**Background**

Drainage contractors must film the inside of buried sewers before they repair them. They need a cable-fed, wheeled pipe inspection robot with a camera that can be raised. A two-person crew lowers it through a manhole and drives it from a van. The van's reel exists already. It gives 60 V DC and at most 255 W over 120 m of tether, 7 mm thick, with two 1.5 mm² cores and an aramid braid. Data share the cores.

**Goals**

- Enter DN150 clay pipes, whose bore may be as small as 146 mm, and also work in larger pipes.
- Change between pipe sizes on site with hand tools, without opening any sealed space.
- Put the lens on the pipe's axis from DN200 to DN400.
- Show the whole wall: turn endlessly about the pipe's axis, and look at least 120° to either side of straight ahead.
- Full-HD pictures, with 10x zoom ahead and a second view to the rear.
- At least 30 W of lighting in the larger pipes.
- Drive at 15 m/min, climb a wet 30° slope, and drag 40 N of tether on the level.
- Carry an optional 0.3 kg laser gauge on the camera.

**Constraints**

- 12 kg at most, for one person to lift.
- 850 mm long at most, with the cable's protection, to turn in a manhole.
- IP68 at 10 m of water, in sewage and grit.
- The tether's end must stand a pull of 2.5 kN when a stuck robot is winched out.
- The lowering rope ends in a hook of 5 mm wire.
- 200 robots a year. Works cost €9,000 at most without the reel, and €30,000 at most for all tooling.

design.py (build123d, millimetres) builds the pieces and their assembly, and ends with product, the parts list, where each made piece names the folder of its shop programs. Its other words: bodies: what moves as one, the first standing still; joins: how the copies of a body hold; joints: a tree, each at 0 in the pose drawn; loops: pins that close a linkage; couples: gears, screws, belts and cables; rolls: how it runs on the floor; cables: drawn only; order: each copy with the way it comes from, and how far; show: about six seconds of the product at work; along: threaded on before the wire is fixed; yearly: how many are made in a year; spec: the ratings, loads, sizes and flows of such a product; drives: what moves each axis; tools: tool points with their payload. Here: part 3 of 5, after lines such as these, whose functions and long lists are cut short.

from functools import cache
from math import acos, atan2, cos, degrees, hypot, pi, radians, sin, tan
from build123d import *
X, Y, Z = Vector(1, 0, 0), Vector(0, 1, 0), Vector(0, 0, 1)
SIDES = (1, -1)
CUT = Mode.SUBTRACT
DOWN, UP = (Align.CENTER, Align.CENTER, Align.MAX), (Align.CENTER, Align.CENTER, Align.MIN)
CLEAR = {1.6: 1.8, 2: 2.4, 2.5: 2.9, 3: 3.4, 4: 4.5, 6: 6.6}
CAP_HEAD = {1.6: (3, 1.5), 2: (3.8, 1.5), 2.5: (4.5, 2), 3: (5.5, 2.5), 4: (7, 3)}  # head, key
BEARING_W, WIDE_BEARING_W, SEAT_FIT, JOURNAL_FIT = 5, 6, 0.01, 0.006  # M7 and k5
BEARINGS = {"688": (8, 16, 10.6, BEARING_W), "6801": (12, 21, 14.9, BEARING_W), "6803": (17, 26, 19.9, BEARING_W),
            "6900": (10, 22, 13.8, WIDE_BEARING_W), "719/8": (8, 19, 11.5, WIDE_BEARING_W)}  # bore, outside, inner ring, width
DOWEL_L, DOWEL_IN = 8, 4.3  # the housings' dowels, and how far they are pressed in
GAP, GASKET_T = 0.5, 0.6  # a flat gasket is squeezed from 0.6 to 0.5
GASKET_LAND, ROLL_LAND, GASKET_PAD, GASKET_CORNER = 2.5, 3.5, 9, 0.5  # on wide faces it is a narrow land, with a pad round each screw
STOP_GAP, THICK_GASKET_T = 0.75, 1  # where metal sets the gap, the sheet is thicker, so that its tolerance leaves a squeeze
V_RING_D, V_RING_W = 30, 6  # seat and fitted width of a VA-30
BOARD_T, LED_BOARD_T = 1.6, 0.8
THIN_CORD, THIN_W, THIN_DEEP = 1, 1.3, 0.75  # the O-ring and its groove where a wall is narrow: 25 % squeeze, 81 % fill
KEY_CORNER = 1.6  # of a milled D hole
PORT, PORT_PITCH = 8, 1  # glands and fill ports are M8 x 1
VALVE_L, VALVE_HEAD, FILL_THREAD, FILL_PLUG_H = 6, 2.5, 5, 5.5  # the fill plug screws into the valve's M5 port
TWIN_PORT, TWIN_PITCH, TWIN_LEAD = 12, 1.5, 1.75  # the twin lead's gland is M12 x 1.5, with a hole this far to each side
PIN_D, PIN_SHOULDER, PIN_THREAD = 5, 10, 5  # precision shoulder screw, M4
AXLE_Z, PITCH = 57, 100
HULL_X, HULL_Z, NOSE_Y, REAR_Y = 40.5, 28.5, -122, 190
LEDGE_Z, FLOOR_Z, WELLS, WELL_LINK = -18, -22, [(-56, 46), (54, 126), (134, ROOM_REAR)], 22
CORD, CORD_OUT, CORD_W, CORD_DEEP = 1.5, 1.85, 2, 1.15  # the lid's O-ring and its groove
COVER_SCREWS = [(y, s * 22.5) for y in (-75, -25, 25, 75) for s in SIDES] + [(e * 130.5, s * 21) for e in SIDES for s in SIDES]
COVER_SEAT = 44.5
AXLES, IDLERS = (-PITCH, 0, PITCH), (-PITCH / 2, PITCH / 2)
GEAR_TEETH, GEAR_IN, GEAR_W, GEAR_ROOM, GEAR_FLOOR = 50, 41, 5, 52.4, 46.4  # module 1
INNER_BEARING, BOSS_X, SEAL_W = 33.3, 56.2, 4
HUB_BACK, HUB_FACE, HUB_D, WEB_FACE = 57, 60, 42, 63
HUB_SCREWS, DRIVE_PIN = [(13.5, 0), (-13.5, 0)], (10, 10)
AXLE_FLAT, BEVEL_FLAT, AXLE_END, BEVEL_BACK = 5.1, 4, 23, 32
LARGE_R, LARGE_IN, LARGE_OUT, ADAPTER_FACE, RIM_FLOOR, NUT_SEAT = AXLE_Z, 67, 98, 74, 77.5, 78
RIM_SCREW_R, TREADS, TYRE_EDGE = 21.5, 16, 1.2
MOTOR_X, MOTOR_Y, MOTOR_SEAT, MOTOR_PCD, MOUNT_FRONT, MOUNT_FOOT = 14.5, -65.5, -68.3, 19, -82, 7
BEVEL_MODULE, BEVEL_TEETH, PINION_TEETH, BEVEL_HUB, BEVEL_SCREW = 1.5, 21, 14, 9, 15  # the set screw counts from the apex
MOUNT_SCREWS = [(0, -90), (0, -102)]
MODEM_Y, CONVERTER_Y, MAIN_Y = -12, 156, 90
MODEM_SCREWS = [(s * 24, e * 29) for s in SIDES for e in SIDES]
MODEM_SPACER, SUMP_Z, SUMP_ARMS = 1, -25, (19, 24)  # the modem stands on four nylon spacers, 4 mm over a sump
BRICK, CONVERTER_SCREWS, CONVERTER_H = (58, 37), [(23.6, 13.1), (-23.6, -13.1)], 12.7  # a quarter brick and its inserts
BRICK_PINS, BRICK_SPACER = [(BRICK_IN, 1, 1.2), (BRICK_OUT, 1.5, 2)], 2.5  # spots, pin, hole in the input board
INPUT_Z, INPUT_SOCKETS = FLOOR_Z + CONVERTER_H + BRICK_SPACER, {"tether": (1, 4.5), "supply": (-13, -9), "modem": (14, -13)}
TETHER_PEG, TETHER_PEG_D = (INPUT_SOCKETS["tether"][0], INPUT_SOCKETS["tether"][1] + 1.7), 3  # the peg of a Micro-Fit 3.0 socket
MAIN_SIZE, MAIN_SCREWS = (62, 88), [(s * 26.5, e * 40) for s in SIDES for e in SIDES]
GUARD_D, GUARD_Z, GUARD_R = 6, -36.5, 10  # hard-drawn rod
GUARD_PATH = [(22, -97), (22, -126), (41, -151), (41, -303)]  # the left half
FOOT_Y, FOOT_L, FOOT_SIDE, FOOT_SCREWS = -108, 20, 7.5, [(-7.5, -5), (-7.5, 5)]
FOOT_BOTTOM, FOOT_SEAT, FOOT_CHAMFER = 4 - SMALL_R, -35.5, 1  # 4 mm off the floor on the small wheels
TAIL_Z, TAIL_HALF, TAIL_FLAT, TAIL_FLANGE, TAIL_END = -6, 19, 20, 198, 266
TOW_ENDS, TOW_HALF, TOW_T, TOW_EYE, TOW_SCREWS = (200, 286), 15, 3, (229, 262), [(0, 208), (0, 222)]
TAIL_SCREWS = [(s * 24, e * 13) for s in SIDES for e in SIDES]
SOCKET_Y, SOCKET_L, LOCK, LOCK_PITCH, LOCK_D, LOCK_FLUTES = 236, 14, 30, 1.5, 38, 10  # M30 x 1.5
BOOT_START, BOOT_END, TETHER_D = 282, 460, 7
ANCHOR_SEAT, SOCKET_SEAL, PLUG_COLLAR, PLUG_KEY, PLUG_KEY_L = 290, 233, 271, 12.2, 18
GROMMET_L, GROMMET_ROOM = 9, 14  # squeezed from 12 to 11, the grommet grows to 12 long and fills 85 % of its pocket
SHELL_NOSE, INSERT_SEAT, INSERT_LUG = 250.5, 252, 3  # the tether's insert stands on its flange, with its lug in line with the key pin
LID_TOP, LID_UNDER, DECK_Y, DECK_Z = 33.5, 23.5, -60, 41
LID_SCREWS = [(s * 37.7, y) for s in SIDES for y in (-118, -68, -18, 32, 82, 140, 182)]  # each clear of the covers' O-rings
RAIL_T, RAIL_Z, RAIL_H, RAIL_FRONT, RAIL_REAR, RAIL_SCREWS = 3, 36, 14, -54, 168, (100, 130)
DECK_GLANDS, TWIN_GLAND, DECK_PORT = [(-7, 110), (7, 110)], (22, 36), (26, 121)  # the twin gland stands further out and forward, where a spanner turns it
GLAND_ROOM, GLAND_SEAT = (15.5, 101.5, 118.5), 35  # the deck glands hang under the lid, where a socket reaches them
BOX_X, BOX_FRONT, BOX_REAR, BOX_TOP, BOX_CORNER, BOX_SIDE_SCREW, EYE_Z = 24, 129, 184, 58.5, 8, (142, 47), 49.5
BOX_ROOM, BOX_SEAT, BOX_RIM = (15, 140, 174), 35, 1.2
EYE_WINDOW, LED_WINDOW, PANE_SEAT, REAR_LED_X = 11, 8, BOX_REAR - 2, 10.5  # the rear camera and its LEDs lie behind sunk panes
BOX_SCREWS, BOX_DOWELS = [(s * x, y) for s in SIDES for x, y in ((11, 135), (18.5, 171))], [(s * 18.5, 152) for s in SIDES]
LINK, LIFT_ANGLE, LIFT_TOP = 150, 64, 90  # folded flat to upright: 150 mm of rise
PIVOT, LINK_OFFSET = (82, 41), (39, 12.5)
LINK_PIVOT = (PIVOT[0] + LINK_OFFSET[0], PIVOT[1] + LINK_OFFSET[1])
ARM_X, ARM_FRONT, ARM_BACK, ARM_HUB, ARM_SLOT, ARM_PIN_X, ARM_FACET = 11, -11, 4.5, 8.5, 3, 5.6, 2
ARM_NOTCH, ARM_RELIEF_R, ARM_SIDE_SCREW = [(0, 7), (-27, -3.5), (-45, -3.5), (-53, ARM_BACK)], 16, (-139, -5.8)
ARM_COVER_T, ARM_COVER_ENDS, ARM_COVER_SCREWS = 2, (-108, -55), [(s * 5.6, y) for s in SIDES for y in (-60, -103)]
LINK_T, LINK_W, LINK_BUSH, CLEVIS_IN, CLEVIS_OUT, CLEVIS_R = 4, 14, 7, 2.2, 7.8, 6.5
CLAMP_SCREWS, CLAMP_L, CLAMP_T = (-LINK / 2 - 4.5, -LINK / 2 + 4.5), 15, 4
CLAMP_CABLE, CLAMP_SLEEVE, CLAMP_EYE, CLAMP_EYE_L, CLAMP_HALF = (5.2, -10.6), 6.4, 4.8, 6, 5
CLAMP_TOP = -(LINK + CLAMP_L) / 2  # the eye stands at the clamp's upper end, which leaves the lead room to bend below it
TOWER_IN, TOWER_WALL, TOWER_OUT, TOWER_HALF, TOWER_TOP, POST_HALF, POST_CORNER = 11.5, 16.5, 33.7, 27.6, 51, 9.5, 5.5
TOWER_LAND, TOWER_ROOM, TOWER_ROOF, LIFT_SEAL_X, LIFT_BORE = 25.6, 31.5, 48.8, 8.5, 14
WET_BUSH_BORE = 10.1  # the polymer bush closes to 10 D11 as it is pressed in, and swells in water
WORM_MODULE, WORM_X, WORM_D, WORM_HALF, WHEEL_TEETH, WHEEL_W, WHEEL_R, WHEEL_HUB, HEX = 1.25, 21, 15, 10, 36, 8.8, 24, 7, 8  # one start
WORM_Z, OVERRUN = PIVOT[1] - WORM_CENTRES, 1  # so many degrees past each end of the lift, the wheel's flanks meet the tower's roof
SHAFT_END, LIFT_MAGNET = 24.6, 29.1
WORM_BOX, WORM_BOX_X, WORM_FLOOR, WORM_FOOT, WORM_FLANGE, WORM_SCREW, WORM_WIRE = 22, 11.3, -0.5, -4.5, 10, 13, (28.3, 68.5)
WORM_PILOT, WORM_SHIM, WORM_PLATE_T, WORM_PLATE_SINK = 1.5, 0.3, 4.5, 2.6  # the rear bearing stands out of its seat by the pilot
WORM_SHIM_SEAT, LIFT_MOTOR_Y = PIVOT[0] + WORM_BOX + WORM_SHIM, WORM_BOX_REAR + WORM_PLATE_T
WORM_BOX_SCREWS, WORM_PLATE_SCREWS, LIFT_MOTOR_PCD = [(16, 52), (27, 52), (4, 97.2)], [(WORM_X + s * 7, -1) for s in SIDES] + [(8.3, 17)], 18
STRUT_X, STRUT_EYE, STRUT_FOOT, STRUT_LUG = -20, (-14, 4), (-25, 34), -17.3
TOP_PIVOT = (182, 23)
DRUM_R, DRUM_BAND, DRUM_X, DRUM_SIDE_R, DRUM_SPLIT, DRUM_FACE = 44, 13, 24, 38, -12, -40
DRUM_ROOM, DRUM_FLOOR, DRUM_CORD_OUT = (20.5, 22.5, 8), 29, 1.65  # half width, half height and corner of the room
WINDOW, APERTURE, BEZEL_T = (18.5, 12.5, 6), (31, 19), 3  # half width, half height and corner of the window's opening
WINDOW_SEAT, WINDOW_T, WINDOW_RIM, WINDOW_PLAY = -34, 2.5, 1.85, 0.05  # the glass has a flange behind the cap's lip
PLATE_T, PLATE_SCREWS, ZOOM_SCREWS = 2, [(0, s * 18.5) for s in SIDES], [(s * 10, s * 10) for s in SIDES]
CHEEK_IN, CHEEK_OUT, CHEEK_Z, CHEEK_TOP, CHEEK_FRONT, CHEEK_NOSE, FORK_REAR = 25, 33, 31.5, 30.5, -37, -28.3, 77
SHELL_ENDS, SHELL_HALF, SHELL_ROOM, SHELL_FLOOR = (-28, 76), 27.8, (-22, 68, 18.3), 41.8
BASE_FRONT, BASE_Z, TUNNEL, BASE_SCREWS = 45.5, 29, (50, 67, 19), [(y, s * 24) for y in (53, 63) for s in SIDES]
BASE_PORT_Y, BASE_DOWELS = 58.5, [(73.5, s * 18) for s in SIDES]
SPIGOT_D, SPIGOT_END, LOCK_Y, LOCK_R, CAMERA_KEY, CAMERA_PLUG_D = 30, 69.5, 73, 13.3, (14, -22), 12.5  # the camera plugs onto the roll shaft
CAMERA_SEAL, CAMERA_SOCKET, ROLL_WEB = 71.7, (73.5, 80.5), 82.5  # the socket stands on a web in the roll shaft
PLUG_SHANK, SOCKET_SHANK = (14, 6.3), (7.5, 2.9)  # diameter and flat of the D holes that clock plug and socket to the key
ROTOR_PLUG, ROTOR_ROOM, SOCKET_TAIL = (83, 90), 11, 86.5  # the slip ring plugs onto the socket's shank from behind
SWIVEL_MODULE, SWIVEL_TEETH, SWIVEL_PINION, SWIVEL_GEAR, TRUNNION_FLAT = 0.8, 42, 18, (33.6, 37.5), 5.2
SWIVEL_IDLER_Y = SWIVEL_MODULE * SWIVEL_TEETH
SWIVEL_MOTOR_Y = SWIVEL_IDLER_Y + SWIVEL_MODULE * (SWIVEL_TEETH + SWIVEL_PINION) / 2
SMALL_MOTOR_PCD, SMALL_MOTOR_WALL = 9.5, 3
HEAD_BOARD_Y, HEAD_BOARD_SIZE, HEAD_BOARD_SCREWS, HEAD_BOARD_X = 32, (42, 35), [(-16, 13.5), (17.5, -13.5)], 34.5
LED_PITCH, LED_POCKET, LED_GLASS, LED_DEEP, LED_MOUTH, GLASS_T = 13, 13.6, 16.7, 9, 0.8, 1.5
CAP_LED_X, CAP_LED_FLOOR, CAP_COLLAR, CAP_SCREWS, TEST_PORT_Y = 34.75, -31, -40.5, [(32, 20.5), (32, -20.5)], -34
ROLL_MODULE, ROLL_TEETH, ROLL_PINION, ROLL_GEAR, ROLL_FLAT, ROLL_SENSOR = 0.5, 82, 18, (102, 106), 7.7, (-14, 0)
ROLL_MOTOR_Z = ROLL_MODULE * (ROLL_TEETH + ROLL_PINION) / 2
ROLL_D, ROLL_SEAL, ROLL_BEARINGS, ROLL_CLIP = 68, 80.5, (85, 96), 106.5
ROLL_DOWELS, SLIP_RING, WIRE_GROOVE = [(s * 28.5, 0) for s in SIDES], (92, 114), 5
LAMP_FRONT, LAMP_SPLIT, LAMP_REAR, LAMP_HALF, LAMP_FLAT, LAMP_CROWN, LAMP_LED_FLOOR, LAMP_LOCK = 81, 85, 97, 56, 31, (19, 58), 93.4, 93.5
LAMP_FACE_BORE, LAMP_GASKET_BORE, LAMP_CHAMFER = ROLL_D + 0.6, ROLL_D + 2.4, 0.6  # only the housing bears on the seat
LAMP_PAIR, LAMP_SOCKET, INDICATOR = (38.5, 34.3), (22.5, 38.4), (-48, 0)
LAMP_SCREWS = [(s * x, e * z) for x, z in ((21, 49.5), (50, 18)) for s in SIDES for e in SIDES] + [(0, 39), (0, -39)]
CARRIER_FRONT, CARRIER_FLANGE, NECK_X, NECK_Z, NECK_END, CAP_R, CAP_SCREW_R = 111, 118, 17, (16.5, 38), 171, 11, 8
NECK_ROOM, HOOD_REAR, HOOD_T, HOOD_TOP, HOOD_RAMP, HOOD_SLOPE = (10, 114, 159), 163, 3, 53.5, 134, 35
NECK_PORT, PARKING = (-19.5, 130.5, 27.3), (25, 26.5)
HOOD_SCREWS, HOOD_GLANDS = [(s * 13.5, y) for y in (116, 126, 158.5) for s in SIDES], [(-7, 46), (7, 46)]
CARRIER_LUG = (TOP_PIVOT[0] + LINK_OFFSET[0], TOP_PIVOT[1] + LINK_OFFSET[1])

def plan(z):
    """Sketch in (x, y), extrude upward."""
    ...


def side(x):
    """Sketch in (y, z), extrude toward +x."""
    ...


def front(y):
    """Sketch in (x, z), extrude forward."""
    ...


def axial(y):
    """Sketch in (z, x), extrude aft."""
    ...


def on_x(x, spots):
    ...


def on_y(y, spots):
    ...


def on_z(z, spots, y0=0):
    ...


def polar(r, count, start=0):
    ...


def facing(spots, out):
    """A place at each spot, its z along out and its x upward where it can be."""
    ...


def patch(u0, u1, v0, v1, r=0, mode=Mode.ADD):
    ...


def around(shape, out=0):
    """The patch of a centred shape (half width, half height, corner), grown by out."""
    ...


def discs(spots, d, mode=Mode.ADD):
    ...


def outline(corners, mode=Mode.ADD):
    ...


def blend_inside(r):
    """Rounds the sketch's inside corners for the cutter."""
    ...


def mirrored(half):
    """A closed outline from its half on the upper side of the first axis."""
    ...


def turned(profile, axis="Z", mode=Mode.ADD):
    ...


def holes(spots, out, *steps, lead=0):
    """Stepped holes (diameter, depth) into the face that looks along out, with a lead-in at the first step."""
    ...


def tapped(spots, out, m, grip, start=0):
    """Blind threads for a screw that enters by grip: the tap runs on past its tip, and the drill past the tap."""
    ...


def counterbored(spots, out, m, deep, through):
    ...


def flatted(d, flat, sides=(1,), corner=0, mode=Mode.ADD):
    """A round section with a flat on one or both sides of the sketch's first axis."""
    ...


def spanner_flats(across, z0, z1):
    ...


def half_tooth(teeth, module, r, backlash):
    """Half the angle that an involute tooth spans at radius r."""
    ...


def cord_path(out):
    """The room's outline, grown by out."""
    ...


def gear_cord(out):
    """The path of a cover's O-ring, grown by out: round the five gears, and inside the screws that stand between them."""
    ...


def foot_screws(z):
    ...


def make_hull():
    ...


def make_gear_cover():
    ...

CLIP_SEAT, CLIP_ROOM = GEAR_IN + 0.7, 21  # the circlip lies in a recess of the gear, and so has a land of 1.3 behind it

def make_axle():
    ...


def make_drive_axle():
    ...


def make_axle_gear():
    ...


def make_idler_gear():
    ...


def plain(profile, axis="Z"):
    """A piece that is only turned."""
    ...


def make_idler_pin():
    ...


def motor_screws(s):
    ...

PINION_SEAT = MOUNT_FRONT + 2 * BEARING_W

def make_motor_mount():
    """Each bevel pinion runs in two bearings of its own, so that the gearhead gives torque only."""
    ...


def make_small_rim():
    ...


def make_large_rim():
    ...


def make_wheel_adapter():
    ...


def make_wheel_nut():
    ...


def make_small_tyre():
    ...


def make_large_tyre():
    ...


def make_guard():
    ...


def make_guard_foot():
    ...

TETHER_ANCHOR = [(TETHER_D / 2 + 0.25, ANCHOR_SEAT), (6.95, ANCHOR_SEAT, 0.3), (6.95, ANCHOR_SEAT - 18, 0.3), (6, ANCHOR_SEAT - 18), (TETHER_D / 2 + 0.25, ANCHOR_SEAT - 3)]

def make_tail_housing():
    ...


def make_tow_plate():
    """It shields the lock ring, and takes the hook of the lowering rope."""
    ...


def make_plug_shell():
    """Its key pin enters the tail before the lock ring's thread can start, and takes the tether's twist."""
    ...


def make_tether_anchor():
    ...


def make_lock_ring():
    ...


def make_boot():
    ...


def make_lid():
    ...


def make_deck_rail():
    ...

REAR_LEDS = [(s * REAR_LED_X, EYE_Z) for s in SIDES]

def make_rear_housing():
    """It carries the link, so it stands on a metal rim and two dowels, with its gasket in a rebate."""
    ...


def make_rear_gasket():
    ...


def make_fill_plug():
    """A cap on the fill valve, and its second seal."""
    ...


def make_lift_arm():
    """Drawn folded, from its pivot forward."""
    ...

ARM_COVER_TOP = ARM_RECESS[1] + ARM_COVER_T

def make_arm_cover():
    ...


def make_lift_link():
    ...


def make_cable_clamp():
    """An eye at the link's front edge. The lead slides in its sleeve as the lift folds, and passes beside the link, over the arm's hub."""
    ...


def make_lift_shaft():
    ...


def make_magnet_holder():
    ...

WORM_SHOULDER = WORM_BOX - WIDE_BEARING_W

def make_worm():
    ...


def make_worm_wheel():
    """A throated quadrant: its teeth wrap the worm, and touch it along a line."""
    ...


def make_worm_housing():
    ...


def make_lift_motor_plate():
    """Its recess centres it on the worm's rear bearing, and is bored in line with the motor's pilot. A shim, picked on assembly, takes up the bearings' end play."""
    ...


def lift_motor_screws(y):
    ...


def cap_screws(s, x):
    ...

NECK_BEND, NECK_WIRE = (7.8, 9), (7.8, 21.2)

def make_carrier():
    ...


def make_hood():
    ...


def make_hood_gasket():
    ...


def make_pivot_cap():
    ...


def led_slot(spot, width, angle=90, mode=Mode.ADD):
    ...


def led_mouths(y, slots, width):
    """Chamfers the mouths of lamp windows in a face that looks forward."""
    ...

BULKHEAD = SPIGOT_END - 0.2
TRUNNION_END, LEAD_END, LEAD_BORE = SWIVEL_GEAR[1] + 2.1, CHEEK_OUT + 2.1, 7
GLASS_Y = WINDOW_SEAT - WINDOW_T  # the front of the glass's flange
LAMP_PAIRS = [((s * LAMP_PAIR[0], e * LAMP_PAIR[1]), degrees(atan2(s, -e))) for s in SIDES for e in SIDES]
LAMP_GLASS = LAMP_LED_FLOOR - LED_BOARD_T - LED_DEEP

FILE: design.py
LAMP_GROOVE = (42.5, 46.5)


def lamp_outline(bore):
    outline(mirrored([(-LAMP_HALF, LAMP_FLAT), (-LAMP_FLAT, LAMP_HALF), (LAMP_FLAT, LAMP_HALF), (LAMP_HALF, LAMP_FLAT)]))
    fillet(vertices(), 9)
    outline([(-LAMP_CROWN[0] - 2, LAMP_HALF), (-LAMP_CROWN[0], LAMP_CROWN[1]), LAMP_CROWN, (LAMP_CROWN[0] + 2, LAMP_HALF)])
    Circle(bore / 2, mode=CUT)


@cache
def make_lamp_housing():
    face = LAMP_SPLIT + GAP
    with BuildPart() as lamp:
        with BuildSketch(front(LAMP_REAR)):
            lamp_outline(ROLL_D)
        extrude(amount=LAMP_REAR - face)
        holes([(0, LAMP_REAR, 0)], Y, (ROLL_D, 0.5), lead=0.5)
        with BuildSketch(front(LAMP_LED_FLOOR)):
            for spot, angle in LAMP_PAIRS:
                led_slot(spot, LED_POCKET, angle)
        extrude(amount=LAMP_LED_FLOOR - face, mode=CUT)
        with BuildSketch(front(face + 4.5)):  # for the wires
            Circle(LAMP_GROOVE[1])
            Circle(LAMP_GROOVE[0], mode=CUT)
            discs([INDICATOR], 5)
        extrude(amount=4.5, mode=CUT)
        holes(on_y(LAMP_REAR, [LAMP_SOCKET]), Y, (PORT, LAMP_REAR - face))
        tapped(on_y(face, LAMP_SCREWS), -Y, 2.5, 3.1)
        holes([(0, LAMP_LOCK, LAMP_CROWN[1])], Z, (CLEAR[3], 14), (3, LAMP_CROWN[1] - 33))
        holes([(0, LAMP_LOCK, -LAMP_HALF)], -Z, (CLEAR[3], 12), (3, LAMP_HALF - 33))
    return lamp.part


@cache
def make_lamp_face():
    with BuildPart() as face:
        with BuildSketch(front(LAMP_SPLIT)):
            lamp_outline(LAMP_FACE_BORE)
        extrude(amount=LAMP_SPLIT - LAMP_FRONT)
        chamfer(face.faces().sort_by(Axis.Y)[0].outer_wire().edges(), LAMP_CHAMFER)
        for width, y in ((LED_POCKET, LAMP_SPLIT), (LED_GLASS, LAMP_GLASS)):
            with BuildSketch(front(y)):
                for spot, angle in LAMP_PAIRS:
                    led_slot(spot, width, angle)
            extrude(amount=y - LAMP_FRONT, mode=CUT)
        led_mouths(LAMP_FRONT, LAMP_PAIRS, LED_GLASS)
        counterbored(on_y(LAMP_FRONT, LAMP_SCREWS), -Y, 2.5, 2.6, 4)
        holes(on_y(LAMP_FRONT, [INDICATOR]), -Y, (3.05, 4))
    return face.part


@cache
def make_lamp_gasket():
    with BuildPart() as gasket:
        with BuildSketch(front(0)):
            lamp_outline(LAMP_GASKET_BORE)
            offset(amount=-GASKET_LAND, kind=Kind.INTERSECTION, mode=CUT)
            discs(LAMP_SCREWS, GASKET_PAD)
            patch(-GASKET_LAND / 2, GASKET_LAND / 2, -LAMP_HALF, LAMP_HALF)  # webs tie the inner land to the outer
            Circle(LAMP_GASKET_BORE / 2, mode=CUT)
            blend_inside(GASKET_CORNER)
            discs(LAMP_SCREWS, CLEAR[2.5], CUT)
        extrude(amount=GASKET_T / 2, both=True)
    return gasket.part


# ---------------------------------------------------------------- circuit boards
def bare_board(size, screws, d, pins=()):
    with BuildPart() as board:
        with BuildSketch():
            RectangleRounded(*size, 1.5)
            discs(screws, d, CUT)
            for spots, _, hole in pins:
                discs(spots, hole, CUT)
        extrude(amount=BOARD_T)
    return board.part


@cache
def make_main_board():
    return bare_board(MAIN_SIZE, MAIN_SCREWS, 3.2)


@cache
def make_input_board():
    """The 60 V input stage, on the converter's pins."""
    return bare_board(BRICK, CONVERTER_SCREWS, 3.2, [*BRICK_PINS, ([TETHER_PEG], TETHER_PEG_D, TETHER_PEG_D)])


@cache
def make_head_board():
    return bare_board(HEAD_BOARD_SIZE, HEAD_BOARD_SCREWS, 2.2)


LED_BOARD_W, LED_BOARD_NOTCH = LED_POCKET - 0.3, (0, 6)


def led_board():
    with BuildPart() as board:  # thin, with heavy copper and filled vias under the emitters, where a metal core is usual
        with BuildSketch():
            led_slot((0, 0), LED_BOARD_W, 0)
            discs([LED_BOARD_NOTCH], 5, CUT)
        extrude(amount=LED_BOARD_T)
    return board.part


@cache
def make_cheek_led_board():
    return led_board()


@cache
def make_ring_led_board():
    return led_board()


# ---------------------------------------------------------------- standard parts and bought units
def socket(key, z, depth):
    with BuildSketch(plan(z)) as hexagon:
        RegularPolygon(key / 2, 6, major_radius=False)
    extrude(hexagon.sketch, -depth, mode=CUT)


@cache
def make_cap_screw(m, length):
    head, key = CAP_HEAD[m]
    with BuildPart() as screw:
        turned([(0, -length), (m / 2, -length, 0.12 * m), (m / 2, 0), (head / 2, 0), (head / 2, m, 0.08 * m), (0, m)])
        socket(key, m, 0.55 * m)
    return screw.part


@cache
def make_flat_screw(m, length):
    with BuildPart() as screw:
        turned([(0, -length), (m / 2, -length, 0.1 * m), (m / 2, -0.62 * m), (1.12 * m, 0), (0, 0)])
        socket(0.65 * m, 0, 0.44 * m)
    return screw.part


@cache
def make_button_screw(m, length):
    with BuildPart() as screw:
        head = 5.7 if m == 3 else 10.5
        turned([(0, -length), (m / 2, -length, 0.12 * m), (m / 2, 0), (head / 2, 0), (head / 2, 0.08 * m), (0.43 * head, 0.28 * m), (0.33 * head, 0.45 * m), (0.23 * head, 0.55 * m), (0, 0.55 * m)])
        socket(2 * m / 3, 0.55 * m, 0.35 * m)
    return screw.part


@cache
def make_set_screw(m, length):
    with BuildPart() as screw:
        turned([(0, -length), (m / 2, -length, 0.12 * m), (m / 2, 0), (0, 0)])
        socket(m / 2, 0, 0.39 * length)
    return screw.part


@cache
def make_shoulder_screw(d, shoulder, thread):
    m, (head, high) = d - 1, {4: (6, 3), 5: (9, 4)}[d]
    with BuildPart() as screw:
        turned([(0, -shoulder - thread), (m / 2, -shoulder - thread, 0.4), (m / 2, -shoulder), (d / 2 - 0.02, -shoulder), (d / 2 - 0.02, 0), (head / 2, 0), (head / 2, high, 0.4), (0, high)])
        socket(d / 2, high, high - 1)
    return screw.part


@cache
def make_dowel(d, length):
    return plain([(0, 0), (d / 2, 0, 0.1 * d), (d / 2, length, 0.1 * d), (0, length)])


@cache
def make_tube(bore, outside, length):
    return plain([(bore / 2, 0), (outside / 2, 0), (outside / 2, length), (bore / 2, length)])


def make_inner_ring(name):
    bore, _, ring, width = BEARINGS[name]
    return make_tube(bore, ring, width)


@cache
def make_outer_ring(name):
    _, outside, ring, width = BEARINGS[name]
    land, shield = outside / 2 - 1.2, ring / 2 + 0.25
    return plain([(land, 0), (outside / 2, 0), (outside / 2, width), (land, width), (land, width - 0.3), (shield, width - 0.3), (shield, 0.3), (land, 0.3)])


@cache
def make_lip_seal(shaft, outside, width):
    """The pressure lip faces the gas, toward z = 0, and the dirt lip the water; grease lies between them. The lip is drawn free, under the shaft's size."""
    r, wall, grip = shaft / 2, outside / 2 - 0.2 * width, 0.06 * (outside - shaft)
    return plain([(outside / 2, 0, 0.3), (outside / 2, width), (r - 0.05, width), (r + 0.5, 0.7 * width), (r - grip, 0.35 * width), (r + 0.5, 0.15 * width), (r + 1, 0.65 * width), (wall, 0.65 * width), (wall, 0)])


@cache
def make_v_ring():
    r, free = V_RING_D / 2, 0.97 * V_RING_D / 2
    return plain([(free, 0), (r + 4, 0), (r + 4, 3), (r + 1.2, 3.4), (r + 4, V_RING_W - 0.5), (r + 3.6, V_RING_W + 0.1), (free, 4.5)])


@cache
def make_o_ring(bore, cord):
    with BuildPart() as ring:
        Torus((bore + cord) / 2, cord / 2)
    return ring.part


def laid(path, cord):
    """An O-ring as it lies in its groove."""
    with BuildPart() as ring:
        with BuildSketch(Plane(path @ 0, Z, path % 0)):
            Circle(cord / 2)
        sweep(path=path)
    return ring.part


@cache
def make_laid_o_ring(shape, cord=CORD):
    with BuildSketch() as path:
        patch(*shape)
    return laid(path.sketch.wire(), cord)


@cache
def make_cover_o_ring():
    return laid(gear_cord(0).wire(), THIN_CORD)


@cache
def make_circlip(groove):
    with BuildPart() as clip:
        with BuildSketch():
            Circle(groove / 2 + 1.7)
            Circle(groove / 2, mode=CUT)
            patch(0, groove, -1, 1, mode=CUT)
        extrude(amount=1)
    return clip.part


# Gearmotors: diameter, length, gearhead length, pilot, shaft (diameter, length, flat), face screws (thread, spots, depth)
WHEEL_MOTOR = (26, 108, 44, 13.98, (6, 17, 2.5), (3, tuple(polar(MOTOR_PCD / 2, 4, 45)), 6))
LIFT_MOTOR = (22, 68, 32, 11.98, (4, 14, 1.5), (2, tuple(polar(LIFT_MOTOR_PCD / 2, 4, 45)), 5))
HEAD_MOTOR = (13, 34, 16, 5.48, (3, 10.5, 1.2), (1.6, ((0, SMALL_MOTOR_PCD / 2), (0, -SMALL_MOTOR_PCD / 2)), 3.5))


@cache
def make_gearmotor(sizes):
    d, length, gearhead, pilot, shaft, (m, spots, depth) = sizes
    with BuildPart() as motor:
        turned([(0, -length), (d / 2 - 1, -length, 0.5), (d / 2 - 1, -0.88 * length), (d / 2 - 0.2, -0.88 * length), (d / 2 - 0.2, -gearhead), (d / 2, -gearhead), (d / 2, 0, 0.3),
                (pilot / 2, 0), (pilot / 2, 1.5, 0.2), (shaft[0] / 2 + 0.03, 1.5), (shaft[0] / 2 + 0.03, -5), (0, -5)])
        holes(on_z(0, spots), Z, (m, depth))
    return motor.part


@cache
def make_motor_shaft(sizes):
    d, length, flat = sizes[4]
    with BuildPart() as shaft:
        turned([(0, -5), (d / 2 - 0.005, -5), (d / 2 - 0.005, length, 0.3), (0, length)])
        with BuildSketch(plan(1.8)):
            patch(flat, d, -d, d)
        extrude(amount=length, mode=CUT)
    return shaft.part


def bevel(teeth, mate, hub, *bore):
    """A straight bevel gear with its apex at the origin. Its teeth take a third of the cone, and flats in its bore (diameter, flat, sides) drive it."""
    cone, reach, inner = atan2(teeth, mate), BEVEL_MODULE * hypot(teeth, mate) / 2, 0.67
    virtual = teeth / cos(cone)

    def at(rise, share=1.0):
        return share * (reach * sin(cone) + BEVEL_MODULE * rise * cos(cone)), share * (reach * cos(cone) - BEVEL_MODULE * rise * sin(cone))

    def flank(rise, way, share):
        angle = pi / teeth + way * (pi / teeth - half_tooth(virtual, 1, virtual / 2 + rise, 0.1) / cos(cone))
        r, z = at(rise, share)
        return Vector(r * cos(angle), r * sin(angle), z)
    with BuildPart(mode=Mode.PRIVATE) as gear:
        back = hub[-1][1]
        turned([(0, at(-1.3, inner)[1]), at(-1.3, inner), at(0.9, inner), at(0.9), at(-1.6), (hub[0][0], at(-1.6)[1]), *hub, (0, back)])
        with BuildSketch():
            flatted(bore[0], bore[1] + 0.02, bore[2])
        extrude(amount=back, mode=CUT)
        rises = (-1.2, -0.5, 0, 0.5, 1.1)
        rays = [flank(rise, 1, 1) for rise in rises] + [flank(rise, -1, 1) for rise in rises[::-1]]
        middle = flank(0, 0, 1).normalized()
        gap = Solid.make_loft([Wire.make_polygon([ray * (share * reach / ray.dot(middle)) for ray in rays]) for share in (inner - 0.07, 1.03)], ruled=True)
        with PolarLocations(0, teeth):
            add(gap, mode=CUT)
    return gear.part


@cache
def make_bevel_gear():
    with BuildPart() as gear:
        add(bevel(BEVEL_TEETH, PINION_TEETH, [(BEVEL_HUB, BEVEL_BACK - MOTOR_X, 0.4)], 10, BEVEL_FLAT, SIDES))
        holes([(BEVEL_HUB, 0, BEVEL_SCREW)], X, (3, BEVEL_HUB))
    return gear.part


@cache
def make_bevel_pinion():
    shoulder, r = MOUNT_FRONT + PITCH, 17 / 2 + JOURNAL_FIT  # m5
    return bevel(PINION_TEETH, BEVEL_TEETH, [(9.7, shoulder), (r, shoulder), (r, PINION_SEAT + PITCH, 0.4)], 6, WHEEL_MOTOR[4][2], (1,))


STRUT_TUBE, STRUT_ROD = 60, 70


@cache
def make_strut(rod):
    """One half of the gas spring, along z from its eye."""
    with BuildPart() as strut:
        if rod:
            turned([(0, 4), (1.98, 4), (1.98, STRUT_ROD), (0, STRUT_ROD)])
        else:
            turned([(0, 4), (2.4, 4), (2.4, 12), (6, 13, 1), (6, STRUT_TUBE - 6), (5.5, STRUT_TUBE - 5), (6, STRUT_TUBE - 4), (6, STRUT_TUBE, 1), (2.02, STRUT_TUBE), (2.02, 17), (0, 17)])
        with BuildSketch(side(-2.5)):
            Circle(4.5)
            Circle(PIN_D / 2 + 0.02, mode=CUT)
        extrude(amount=5)
    return strut.part


@cache
def make_tether_socket():
    """Its O-ring shuts the hull, plugged or not. Two screws reach into its sides, and so hold and clock it."""
    seal = SOCKET_SEAL - SOCKET_Y
    with BuildPart() as insert:
        turned([(0, seal - 3), (7.98, seal - 3, 0.4), (7.98, seal - 1), (6.8, seal - 1), (6.8, seal + 1), (7.98, seal + 1), (7.98, 0), (9.98, 0), (9.98, SOCKET_L, 0.4), (0, SOCKET_L)])
        for s in SIDES:
            holes([(0, s * 10, SOCKET_L / 2)], s * Y, (4.06, 3))
    return insert.part


@cache
def make_tether_plug():
    face = SOCKET_Y + SOCKET_L
    with BuildPart() as insert:
        turned([(3.75, face), (7.97, face), (7.97, INSERT_SEAT), (6.97, INSERT_SEAT), (6.97, face + SOCKET_L), (3.75, face + SOCKET_L)], "Y")
        with BuildSketch(front(INSERT_SEAT)):
            patch(-INSERT_LUG / 2, INSERT_LUG / 2, 7, 9.3)
        extrude(amount=INSERT_SEAT - SHELL_NOSE)
    return insert.part


@cache
def make_potting():
    return plain([(TETHER_D / 2, ANCHOR_SEAT), *[(r - 0.01, y) for r, y, *_ in (TETHER_ANCHOR[0], TETHER_ANCHOR[4], TETHER_ANCHOR[3])], (TETHER_D / 2, TETHER_ANCHOR[3][1])], "Y")


GLAND_L, GLAND_H, TWIN_GLAND_H, LAMP_PLUG_END = 6, 11, 15, 32


@cache
def make_gland():
    with BuildPart() as gland:
        turned([(2.6, -GLAND_L), (PORT / 2, -GLAND_L, 0.4), (PORT / 2, 0), (5.6, 0), (5.6, 3), (4, 3), (4, 4), (5.6, 4), (5.6, 8), (4.7, 8.4), (4.4, 10), (3.4, GLAND_H), (2.6, GLAND_H)])
        spanner_flats(10, 0, GLAND_H)
    return gland.part


@cache
def make_twin_gland():
    with BuildPart() as gland:
        turned([(4, 8), (4, -GLAND_L), (TWIN_PORT / 2, -GLAND_L, 0.5), (TWIN_PORT / 2, 0), (7.8, 0), (7.8, 3.5), (6, 3.5), (6, 5), (7.8, 5), (7.8, 11), (6.6, 11.5), (6, 14), (4.5, TWIN_GLAND_H), (0, TWIN_GLAND_H), (0, 8)])
        spanner_flats(14, 0, TWIN_GLAND_H)
        holes([(s * TWIN_LEAD, 0, TWIN_GLAND_H) for s in SIDES], Z, (2.55, TWIN_GLAND_H))
    return gland.part


@cache
def make_lamp_socket():
    with BuildPart() as body:
        turned([(0, -5), (PORT / 2, -5, 0.4), (PORT / 2, 0), (5.6, 0), (5.6, 3), (PORT / 2, 3), (PORT / 2, 10, 0.4), (0, 10)])
        spanner_flats(10, 0, 3)
    return body.part


@cache
def make_lamp_plug():
    return plain([(PORT / 2, 4), (5, 4, 0.4), (5, 13, 0.4), (4.3, 13), (4.3, 24), (3.8, LAMP_PLUG_END), (0, LAMP_PLUG_END), (0, 10), (PORT / 2, 10)])


@cache
def make_valve():
    """Its head is tightened down on the housing, over an O-ring."""
    r, port = PORT / 2, FILL_THREAD / 2
    with BuildPart() as valve:
        turned([(0, -VALVE_L - 2), (2, -VALVE_L - 2), (2, -VALVE_L), (r, -VALVE_L, 0.4), (r, CORD_DEEP), (r + CORD_W, CORD_DEEP), (r + CORD_W, 0), (8, 0), (8, VALVE_HEAD),
                (port, VALVE_HEAD), (port, -3), (0, -3)])
        spanner_flats(14, 0, VALVE_HEAD)
    return valve.part


@cache
def make_block(width, length, height, r=1):
    with BuildPart() as block:
        with BuildSketch():
            RectangleRounded(width, length, r)
        extrude(amount=height)
    return block.part


@cache
def make_pane(bore):
    """A round window, with room for its bond."""
    return plain([(0, 0), (bore / 2 - 0.05, 0), (bore / 2 - 0.05, GLASS_T), (0, GLASS_T)])


@cache
def make_modem():
    with BuildPart() as modem:
        with BuildSketch():
            RectangleRounded(56, 66, 4)
            discs(MODEM_SCREWS, 3.2, CUT)
        extrude(amount=BOARD_T)
        Box(40, 50, 7, align=UP)
    return modem.part


@cache
def make_converter():
    with BuildPart() as brick:
        with BuildSketch():
            RectangleRounded(*BRICK, 2)
            discs(CONVERTER_SCREWS, 3.2, CUT)
        extrude(amount=CONVERTER_H)
        with BuildSketch(plan(CONVERTER_H)):
            for spots, pin, _ in BRICK_PINS:
                discs(spots, pin)
        extrude(amount=BRICK_SPACER + BOARD_T + 1)
    return brick.part


@cache
def make_zoom_camera():
    with BuildPart() as camera:
        Box(30, 54, 31)
        with BuildSketch(front(-27)):
            Circle(9)
        extrude(amount=3.5)
        with Locations((0, -30.5, 0)):
            Cone(7.8, 5, 1.5, rotation=(-90, 0, 0), align=UP, mode=CUT)
        holes(on_y(DRUM_FLOOR - PLATE_T, ZOOM_SCREWS), Y, (2, 5))
    return camera.part


@cache
def make_window():
    """Its step lies flush in the cap's opening, and carries the O-ring."""
    with BuildPart() as glass:
        for out, y in ((WINDOW_RIM, GLASS_Y), (-WINDOW_PLAY, DRUM_FACE + 0.2)):
            with BuildSketch(front(WINDOW_SEAT)):
                patch(*around(WINDOW, out))
            extrude(amount=WINDOW_SEAT - y)
    return glass.part


@cache
def make_rear_camera():
    with BuildPart() as camera:
        Box(13, 13, 16, align=DOWN)
        Cylinder(3.97, PANE_SEAT - BOX_ROOM[2] - 0.2, align=UP)
    return camera.part


@cache
def make_led(d):
    with BuildPart() as led:
        Cylinder(d / 2 + 0.4, 1, align=UP)
        Cylinder(d / 2, 1.22 * d, align=UP)
        with Locations((0, 0, 1.22 * d)):
            Sphere(d / 2)
    return led.part


@cache
def make_reflector():
    return plain([(3.3, 0), (4, 0), (5.4, 3.5), (6.25, LED_DEEP - 0.4), (5.7, LED_DEEP - 0.4), (4.8, 3.7)])


@cache
def make_lamp_glass():
    with BuildPart() as glass:
        with BuildSketch():
            led_slot((0, 0), LED_GLASS - 0.1, 0)
        extrude(amount=GLASS_T)
    return glass.part


@cache
def make_slip_ring():
    start, rear = SLIP_RING
    with BuildPart() as stator:
        turned([(0, rear), (6.22, rear), (6.22, start), (3, start), (3, start + 6), (0, start + 6)], "Y")
        with BuildSketch(front(rear)):  # the leads' spout
            with PolarLocations(4, 1, degrees(atan2(NECK_BEND[1], NECK_BEND[0]))):
                Rectangle(8, 4.2)
        extrude(amount=rear - CARRIER_FRONT)
    return stator.part


@cache
def make_slip_ring_rotor():
    """Its leads end in a keyed plug, by which the camera socket turns it."""
    (start, end), r = ROTOR_PLUG, ROTOR_ROOM / 2 - 0.3
    with BuildPart() as rotor:
        turned([(0, SLIP_RING[0] + 5.9), (2.97, SLIP_RING[0] + 5.9), (2.97, end), (r, end), (r, start, 0.3), (0, start)], "Y")
        with BuildSketch(axial(start)):
            flatted(*SOCKET_SHANK, corner=KEY_CORNER)
        extrude(amount=SOCKET_TAIL - start, mode=CUT)
    return rotor.part


PLUG_TERMINALS, PLUG_NOSE, NOSE_KEY = CAMERA_SEAL - 1, 3.5, (9, 3.5)


def shank(hole, start, end):
    """A D section that is bonded into its hole."""
    with BuildSketch(plan(start)) as section:
        flatted(hole[0] - 0.04, hole[1] - 0.02, corner=KEY_CORNER)
    extrude(section.sketch, end - start)


@cache
def make_camera_plug():
    """Its flange lies inside the bulkhead, its shank in the bulkhead's D hole, and its terminals at the bottom of a cup."""
    r, wall = CAMERA_PLUG_D / 2 - 0.03, TUNNEL[1]
    with BuildPart() as plug:
        turned([(0, wall - 1), (8.5, wall - 1), (8.5, wall), (r, wall), (r, CAMERA_SEAL - 1), (r - 1.17, CAMERA_SEAL - 1), (r - 1.17, CAMERA_SEAL + 1),
                (r, CAMERA_SEAL + 1), (r, CAMERA_SOCKET[0], 0.3), (0, CAMERA_SOCKET[0])])
        shank(PLUG_SHANK, wall, BULKHEAD)
        turned([(0, PLUG_TERMINALS), (4.2, PLUG_TERMINALS), (5.4, wall - 1), (0, wall - 1)], mode=CUT)
        with BuildSketch(plan(CAMERA_SOCKET[0])):
            flatted(*NOSE_KEY)
        extrude(amount=PLUG_NOSE)
        chamfer(plug.edges().group_by(Axis.Z)[-1], 0.6)
    return plug.part


@cache
def make_camera_socket():
    """A potted feed-through. Its cup takes the plug's nose 3 degrees to either side, more than the D holes and the key let it stray."""
    start, end = CAMERA_SOCKET
    with BuildPart() as cup:
        with BuildSketch(plan(start)):
            Circle(CAMERA_PLUG_D / 2 - 0.03)
        extrude(amount=end - start)
        with BuildSketch(plan(start)):
            flatted(NOSE_KEY[0] + 0.2, NOSE_KEY[1] + 0.15)
        extrude(amount=PLUG_NOSE + 0.1, mode=CUT)
        shank(SOCKET_SHANK, end, SOCKET_TAIL)
        chamfer(cup.edges().group_by(Axis.Z)[-1], 0.5)
    return cup.part


# ---------------------------------------------------------------- where everything stands
CHASSIS = Pos(0, 0, AXLE_Z)
ARM = CHASSIS * Pos(0, *PIVOT) * Rot(-LIFT_ANGLE, 0, 0)
REAR_LINK = CHASSIS * Pos(0, *LINK_PIVOT) * Rot(-LIFT_ANGLE, 0, 0)
TAIL_AXIS = CHASSIS * Pos(0, 0, TAIL_Z)


def point(place, *local):
    return (place * Pos(*local)).position


HEAD = Pos(point(ARM, 0, -LINK, 0) - Vector(0, *TOP_PIVOT))
CHEEKS = [HEAD, HEAD * Rot(0, 180, 0)]
ARM_BACKWARD = point(ARM, 0, 0, 1) - ARM.position
STRUT_TOP, STRUT_BASE = point(ARM, STRUT_X, *STRUT_EYE), point(CHASSIS, STRUT_X, *STRUT_FOOT)
STRUT_WAY = (STRUT_BASE - STRUT_TOP).normalized()


def at(frame, spots, out):
    return [frame * place for place in facing(spots, out)]


def one(frame, spot, out):
    return at(frame, [spot], out)[0]


def up(z):
    return Pos(0, 0, z)


def radial(r, z):
    """A set screw's place on a hub, with its socket at r."""
    return one(Pos(), (r, 0, z), X)


HUBS = [one(CHASSIS, (0, y, 0), s * X) for s in SIDES for y in AXLES]
DRIVEN, TRAILING = HUBS[::3], HUBS[1:3] + HUBS[4:]
WHEELS = [HUBS[k] for k in (0, 2, 3, 5)]  # with the large wheels stacked on, the middle hubs run bare
IDLER_PLACES = [one(CHASSIS, (0, y, 0), s * X) for s in SIDES for y in IDLERS]

WHEEL_MOTORS = at(CHASSIS, [(s * MOTOR_X, MOTOR_Y, 0) for s in SIDES], -Y)
PINION_TURNS = [s * 90 / PINION_TEETH for s in SIDES]
APEXES = [one(CHASSIS, (s * MOTOR_X, -PITCH, 0), Y) * Rot(0, 0, -turn) for s, turn in zip(SIDES, PINION_TURNS)]
WORM_AXIS = one(CHASSIS, (WORM_X, PIVOT[0], WORM_Z), Y)
LIFT_MOTOR_PLACE = one(CHASSIS, (WORM_X, LIFT_MOTOR_Y, WORM_Z), -Y)
ROLL_AXIS = one(HEAD, (0, 0, 0), Y)
ROLL_MOTOR_PLACE = one(HEAD, (0, CARRIER_FRONT + SMALL_MOTOR_WALL, ROLL_MOTOR_Z), -Y)
ROLL_PINION_PLACE = one(HEAD, (0, ROLL_GEAR[0], ROLL_MOTOR_Z), Y) * Rot(0, 0, 180 / ROLL_PINION)
TRUNNIONS = [one(HEAD, (0, 0, 0), s * X) for s in SIDES]
SWIVEL_IDLER_AXIS, SWIVEL_MOTOR_AXIS = at(HEAD, [(0, SWIVEL_IDLER_Y, 0), (0, SWIVEL_MOTOR_Y, 0)], -X)
HEAD_MOTORS = [ROLL_MOTOR_PLACE, SWIVEL_MOTOR_AXIS * up(CHEEK_OUT - SMALL_MOTOR_WALL)]
HEAD_PINIONS = [ROLL_PINION_PLACE, SWIVEL_MOTOR_AXIS * up(SWIVEL_GEAR[0])]
LED_BOARDS = [one(cheek, (CAP_LED_X, CAP_LED_FLOOR, 0), -Y) for cheek in CHEEKS] + [HEAD * front(LAMP_LED_FLOOR).location * Pos(*spot) * Rot(0, 0, angle) for spot, angle in LAMP_PAIRS]
FILL_PORTS = [CHASSIS * Pos(*DECK_PORT, DECK_Z), HEAD * Pos(0, BASE_PORT_Y, BASE_Z), one(HEAD, NECK_PORT, -X)]
GLANDS = at(CHASSIS, on_z(GLAND_SEAT, DECK_GLANDS), -Z) + at(HEAD, on_y(HOOD_REAR, HOOD_GLANDS), Y)
LAMP_PORT = one(HEAD, (LAMP_SOCKET[0], LAMP_REAR, LAMP_SOCKET[1]), Y)
FEET = [CHASSIS * Pos(s * GUARD_PATH[0][0], FOOT_Y) * Rot(0, 0, 90 - 90 * s) for s in SIDES]
CAPS = [one(HEAD, (0, *TOP_PIVOT), s * X) for s in SIDES]

if __name__ == "__main__":
    assembly = Compound(children=[
        CHASSIS * make_hull(),  # Hull-1
        *[CHASSIS * Rot(0, 0, turn) * make_gear_cover() for turn in (0, 180)],  # Gear cover
        *[CHASSIS * side(s * (HULL_X - THIN_DEEP / 2)).location * make_cover_o_ring() for s in SIDES],  # Cover O-ring
        *[p * make_cap_screw(3, 8) for s in SIDES for p in at(CHASSIS, on_x(s * COVER_SEAT, COVER_SCREWS), s * X)],  # Cover screw
        *[p * make_drive_axle() for p in DRIVEN],  # Drive axle
        *[p * make_axle() for p in TRAILING],  # Axle
        *[p * up(INNER_BEARING) * make_outer_ring("6900") for p in HUBS],  # Hull bearing outer
        *[p * up(INNER_BEARING) * make_inner_ring("6900") for p in HUBS],  # Hull bearing inner
        *[p * up(GEAR_FLOOR) * make_outer_ring("6801") for p in HUBS],  # Cover bearing outer
        *[p * up(GEAR_FLOOR) * make_inner_ring("6801") for p in HUBS],  # Cover bearing inner
        *[p * up(BOSS_X - SEAL_W) * make_lip_seal(14, 22, SEAL_W) for p in HUBS],  # Axle seal
        *[p * up(HUB_BACK - V_RING_W) * make_v_ring() for p in HUBS],  # Axle V-ring
        *[p * make_axle_gear() for p in HUBS],  # Axle gear
        *[p * up(CLIP_SEAT - 1) * make_circlip(11.5) for p in HUBS],  # Axle clip
        *[p * Pos(*DRIVE_PIN, HUB_BACK) * make_dowel(4, 10) for p in HUBS],  # Drive pin
        *[p * Pos(*spot, HUB_FACE) * make_set_screw(3, 3) for p in HUBS[1::3] for spot in HUB_SCREWS],  # Hub plug
        *[p * make_idler_pin() for p in IDLER_PLACES],  # Idler pin
        *[p * Rot(0, 0, 180 / GEAR_TEETH) * make_idler_gear() for p in IDLER_PLACES],  # Idler gear
        *[p * up(GEAR_IN) * make_outer_ring("688") for p in IDLER_PLACES],  # Idler bearing outer
        *[p * up(GEAR_IN) * make_inner_ring("688") for p in IDLER_PLACES],  # Idler bearing inner
        *[p * up(MOTOR_X) * make_bevel_gear() for p in DRIVEN],  # Bevel gear
        *[p * radial(BEVEL_HUB, MOTOR_X + BEVEL_SCREW) * make_set_screw(3, 5) for p in DRIVEN],  # Bevel set screw
        *[p * make_bevel_pinion() for p in APEXES],  # Bevel pinion
        *[p * up(PITCH + MOUNT_FRONT + k * BEARING_W) * make_outer_ring("6803") for p in APEXES for k in (0, 1)],  # Pinion bearing outer
        *[p * up(PITCH + MOUNT_FRONT + k * BEARING_W) * make_inner_ring("6803") for p in APEXES for k in (0, 1)],  # Pinion bearing inner
        CHASSIS * make_motor_mount(),  # Motor mount-1
        *[p * make_gearmotor(WHEEL_MOTOR) for p in WHEEL_MOTORS],  # Wheel motor
        *[p * Rot(0, 0, turn) * make_motor_shaft(WHEEL_MOTOR) for p, turn in zip(WHEEL_MOTORS, PINION_TURNS)],  # Wheel motor shaft
        *[p * make_cap_screw(3, 8) for s in SIDES for p in at(CHASSIS, on_y(MOTOR_SEAT, motor_screws(s)), -Y)],  # Motor screw
        *[p * make_cap_screw(3, 12) for p in at(CHASSIS, on_z(LEDGE_Z + MOUNT_FOOT, MOUNT_SCREWS), Z)],  # Mount screw
        *[p * make_tube(3.2, 7, MODEM_SPACER) for p in at(CHASSIS, on_z(FLOOR_Z, MODEM_SCREWS, MODEM_Y), Z)],  # Modem spacer
        CHASSIS * Pos(0, MODEM_Y, FLOOR_Z + MODEM_SPACER) * make_modem(),  # Modem-1
        *[p * make_cap_screw(3, 6) for p in at(CHASSIS, on_z(FLOOR_Z + MODEM_SPACER + BOARD_T, MODEM_SCREWS, MODEM_Y), Z)],  # Modem screw
        CHASSIS * Pos(0, CONVERTER_Y, FLOOR_Z) * make_converter(),  # Converter-1
        *[p * make_tube(3.2, 5, BRICK_SPACER) for p in at(CHASSIS, on_z(FLOOR_Z + CONVERTER_H, CONVERTER_SCREWS, CONVERTER_Y), Z)],  # Converter spacer
        CHASSIS * Pos(0, CONVERTER_Y, INPUT_Z) * make_input_board(),  # Input board-1
        *[p * make_cap_screw(3, 20) for p in at(CHASSIS, on_z(INPUT_Z + BOARD_T, CONVERTER_SCREWS, CONVERTER_Y), Z)],  # Converter screw
        CHASSIS * Pos(0, MAIN_Y, LEDGE_Z) * make_main_board(),  # Main board-1
        *[p * make_cap_screw(3, 6) for p in at(CHASSIS, on_z(LEDGE_Z + BOARD_T, MAIN_SCREWS, MAIN_Y), Z)],  # Board screw

        *[p * make_small_rim() for p in WHEELS],  # Small rim
        *[p * make_small_tyre() for p in WHEELS],  # Small tyre
        *[p * Pos(*spot, WEB_FACE) * make_flat_screw(3, 6) for p in WHEELS for spot in HUB_SCREWS],  # Hub screw
        *[p * make_wheel_adapter() for p in WHEELS],  # Wheel adapter
        *[p * make_large_rim() for p in WHEELS],  # Large rim
        *[p * make_large_tyre() for p in WHEELS],  # Large tyre
        *[p * Pos(*spot, RIM_FLOOR) * make_cap_screw(3, 10) for p in WHEELS for spot in polar(RIM_SCREW_R, 4)],  # Rim screw
        *[p * make_wheel_nut() for p in WHEELS],  # Wheel nut

        CHASSIS * make_guard(),  # Guard-1
        *[p * make_guard_foot() for p in FEET],  # Guard foot
        *[p * make_cap_screw(3, 12) for p in at(CHASSIS, foot_screws(FOOT_SEAT), -Z)],  # Foot screw
        *[one(p, (GUARD_D / 2 + 4, 0, GUARD_Z), X) * make_set_screw(4, 4) for p in FEET],  # Guard set screw
        TAIL_AXIS * make_tail_housing(),  # Tail housing-1
        one(TAIL_AXIS, (0, REAR_Y + 0.75, 0), Y) * make_o_ring(18, 2),  # Tail O-ring-1
        *[p * make_cap_screw(4, 14) for p in at(TAIL_AXIS, on_y(TAIL_FLANGE, TAIL_SCREWS), Y)],  # Tail screw
        TAIL_AXIS * make_tow_plate(),  # Tow plate-1
        *[p * make_flat_screw(4, 10) for p in at(TAIL_AXIS, on_z(TAIL_FLAT + TOW_T, TOW_SCREWS), Z)],  # Tow plate screw
        one(TAIL_AXIS, (0, SOCKET_Y, 0), Y) * make_tether_socket(),  # Tether socket-1
        one(TAIL_AXIS, (0, SOCKET_SEAL, 0), Y) * make_o_ring(13, 1.5),  # Socket O-ring-1
        *[one(TAIL_AXIS, (s * TAIL_HALF, SOCKET_Y + SOCKET_L / 2, 0), s * X) * make_tube(4.1, 7, 1) for s in SIDES],  # Socket screw washer
        *[one(TAIL_AXIS, (s * (TAIL_HALF + 1), SOCKET_Y + SOCKET_L / 2, 0), s * X) * make_cap_screw(4, 12) for s in SIDES],  # Socket screw
        TAIL_AXIS * make_tether_plug(),  # Tether plug-1
        TAIL_AXIS * make_plug_shell(),  # Plug shell-1
        one(TAIL_AXIS, (0, PLUG_COLLAR, PLUG_KEY), -Y) * make_dowel(2, PLUG_KEY_L),  # Plug key-1
        one(TAIL_AXIS, (0, ANCHOR_SEAT + GROMMET_ROOM, 0), -Y) * make_tube(TETHER_D, 12, GROMMET_L),  # Tether grommet-1
        TAIL_AXIS * make_tether_anchor(),  # Tether anchor-1
        TAIL_AXIS * make_potting(),  # Potting-1
        one(TAIL_AXIS, (0, 258, 0), Y) * make_o_ring(17, 1.5),  # Plug O-ring-1
        TAIL_AXIS * make_lock_ring(),  # Lock ring-1
        TAIL_AXIS * make_boot(),  # Boot-1

        CHASSIS * make_lid(),  # Lid-1
        CHASSIS * up(HULL_Z - CORD_DEEP / 2) * make_laid_o_ring(cord_path(CORD_OUT)),  # Lid O-ring-1
        *[p * make_cap_screw(3, 10) for p in at(CHASSIS, on_z(LID_TOP, LID_SCREWS), Z)],  # Lid screw
        *[CHASSIS * Pos(s * (HULL_X + RAIL_T / 2), 0) * make_deck_rail() for s in SIDES],  # Deck rail
        *[one(CHASSIS, (s * (HULL_X + RAIL_T), RAIL_FRONT, RAIL_Z), s * X) * make_button_screw(6, 10) for s in SIDES],  # Rail bolt
        *[one(CHASSIS, (s * (HULL_X + RAIL_T), y, RAIL_Z), s * X) * make_button_screw(3, 8) for s in SIDES for y in RAIL_SCREWS],  # Rail screw
        *[p * make_gland() for p in GLANDS],  # Gland
        CHASSIS * Pos(*TWIN_GLAND, DECK_Z) * make_twin_gland(),  # Twin gland-1
        *[p * make_valve() for p in FILL_PORTS],  # Fill valve
        *[p * up(CORD_DEEP / 2) * make_o_ring(9, 1.5) for p in FILL_PORTS],  # Valve O-ring
        *[p * up(VALVE_HEAD) * make_fill_plug() for p in FILL_PORTS],  # Fill plug
        *[p * up(VALVE_HEAD + CORD_DEEP / 2) * make_o_ring(7, 1.5) for p in FILL_PORTS],  # Fill O-ring
        CHASSIS * make_rear_housing(),  # Rear housing-1
        CHASSIS * up(DECK_Z + STOP_GAP / 2) * make_rear_gasket(),  # Rear gasket-1
        *[p * make_dowel(3, DOWEL_L) for p in at(CHASSIS, on_z(DECK_Z + STOP_GAP + DOWEL_IN, BOX_DOWELS), -Z)],  # Rear housing dowel
        *[one(CHASSIS, (s * BOX_X, *BOX_SIDE_SCREW), s * X) * make_button_screw(3, 4) for s in SIDES],  # Rear side screw
        *[p * make_cap_screw(3, 12) for p in at(CHASSIS, on_z(BOX_SEAT, BOX_SCREWS), -Z)],  # Rear housing screw
        one(CHASSIS, (0, BOX_ROOM[2], EYE_Z), Y) * make_rear_camera(),  # Rear camera-1
        one(CHASSIS, (0, PANE_SEAT, EYE_Z), Y) * make_pane(EYE_WINDOW),  # Rear window-1
        *[p * make_pane(LED_WINDOW) for p in at(CHASSIS, on_y(PANE_SEAT, REAR_LEDS), Y)],  # Rear LED window
        *[p * make_led(5) for p in at(CHASSIS, on_y(BOX_ROOM[2] - 1, REAR_LEDS), Y)],  # Rear LED

        one(CHASSIS, (TOWER_IN, *PIVOT), X) * make_tube(10, 12, TOWER_WALL - TOWER_IN),  # Lift bush-1
        one(CHASSIS, (-TOWER_IN, *PIVOT), -X) * make_tube(WET_BUSH_BORE, LIFT_BORE, TOWER_WALL - TOWER_IN),  # Wet lift bush-1
        one(CHASSIS, (TOWER_IN, *PIVOT), -X) * make_lip_seal(10, LIFT_BORE, TOWER_IN - LIFT_SEAL_X),  # Lift seal-1
        ARM * make_lift_shaft(),  # Lift shaft-1
        ARM * make_magnet_holder(),  # Magnet holder-1
        CHASSIS * Pos(0, *PIVOT) * side(0).location * make_worm_wheel(),  # Worm wheel-1
        WORM_AXIS * make_worm(),  # Worm-1
        WORM_AXIS * radial(4.5, WORM_SCREW) * make_set_screw(3, 3),  # Worm set screw-1
        WORM_AXIS * up(-WORM_BOX) * make_outer_ring("719/8"),  # Worm front bearing outer-1
        WORM_AXIS * up(-WORM_BOX) * make_inner_ring("719/8"),  # Worm front bearing inner-1
        WORM_AXIS * up(WORM_SHOULDER) * make_outer_ring("719/8"),  # Worm rear bearing outer-1
        WORM_AXIS * up(WORM_SHOULDER) * make_inner_ring("719/8"),  # Worm rear bearing inner-1
        CHASSIS * make_worm_housing(),  # Worm housing-1
        CHASSIS * Pos(*WORM_WIRE, WORM_FLOOR) * make_tube(1.8, 2.8, 3),  # Sensor lead liner-1
        *[p * make_cap_screw(3, 16) for p in at(CHASSIS, on_z(LID_UNDER - WORM_FLANGE, WORM_BOX_SCREWS), -Z)],  # Worm housing screw
        CHASSIS * make_lift_motor_plate(),  # Lift motor plate-1
        WORM_AXIS * up(WORM_BOX) * make_tube(13, 18.9, WORM_SHIM),  # Worm shim-1
        *[p * make_cap_screw(2.5, 6) for p in at(CHASSIS, on_y(LIFT_MOTOR_Y - WORM_PLATE_SINK, WORM_PLATE_SCREWS), Y)],  # Motor plate screw
        LIFT_MOTOR_PLACE * make_gearmotor(LIFT_MOTOR),  # Lift motor-1
        LIFT_MOTOR_PLACE * make_motor_shaft(LIFT_MOTOR),  # Lift motor shaft-1
        *[p * make_flat_screw(2, 6) for p in at(CHASSIS, lift_motor_screws(WORM_SHIM_SEAT), -Y)],  # Lift motor screw
        *[p * make_block(12, 12, BOARD_T) for p in (one(CHASSIS, (TOWER_ROOM, *PIVOT), -X), one(HEAD, (-SHELL_FLOOR, 0, 0), X))],  # Angle sensor
        *[p * make_dowel(4, 2) for p in (one(ARM, (LIFT_MAGNET, 0, 0), -X), one(HEAD, (-TRUNNION_END, 0, 0), X))],  # Angle magnet
        one(HEAD, (ROLL_SENSOR[0], ROLL_GEAR[1], 0), -Y) * make_dowel(4, 2),  # Magnet-1
        ARM * make_lift_arm(),  # Lift arm-1
        ARM * make_arm_cover(),  # Arm cover-1
        *[p * make_flat_screw(2, 5) for p in at(ARM, on_z(ARM_COVER_TOP, ARM_COVER_SCREWS), Z)],  # Arm cover screw
        *[one(ARM, (s * ARM_X, *ARM_SIDE_SCREW), s * X) * make_flat_screw(2.5, 6) for s in SIDES],  # Arm side screw
        *[ARM * Pos(s * ARM_PIN_X, 0, -8) * make_dowel(3, 16) for s in SIDES],  # Cross pin
        one(ARM, (-20, -LINK, 0), X) * make_dowel(8, 40),  # Pivot pin-1
        REAR_LINK * make_lift_link(),  # Lift link-1
        *[one(REAR_LINK, (-LINK_T / 2, y, 0), X) * make_tube(PIN_D, LINK_BUSH, LINK_T) for y in (0, -LINK)],  # Link bush
        REAR_LINK * make_cable_clamp(),  # Cable clamp-1
        one(REAR_LINK, (CLAMP_CABLE[0], CLAMP_TOP, CLAMP_CABLE[1]), Y) * make_tube(CLAMP_SLEEVE - 1, CLAMP_SLEEVE, CLAMP_EYE_L),  # Clamp sleeve-1
        *[one(REAR_LINK, (-LINK_T / 2, y, 0), -X) * make_button_screw(3, 8) for y in CLAMP_SCREWS],  # Clamp screw
        *[p * make_shoulder_screw(PIN_D, PIN_SHOULDER, PIN_THREAD) for p in (one(CHASSIS, (CLEVIS_OUT, *LINK_PIVOT), X), one(HEAD, (CLEVIS_OUT, *CARRIER_LUG), X), one(ARM, (STRUT_LUG - 5.4, *STRUT_EYE), -X))],  # Link pin
        Plane(STRUT_TOP, X, STRUT_WAY).location * make_strut(False),  # Gas spring tube-1
        Plane(STRUT_BASE, X, -STRUT_WAY).location * make_strut(True),  # Gas spring rod-1
        one(CHASSIS, (-37, *STRUT_FOOT), X) * make_dowel(PIN_D, 24),  # Gas spring pin-1

        HEAD * make_carrier(),  # Carrier-1
        *[p * make_pivot_cap() for p in CAPS],  # Pivot cap
        *[p * make_cap_screw(2, 5) for s in SIDES for p in at(HEAD, cap_screws(s, NECK_X + 1), s * X)],  # Pivot cap screw
        HEAD * make_hood(),  # Hood-1
        HEAD * up(NECK_Z[1] + GAP / 2) * make_hood_gasket(),  # Hood gasket-1
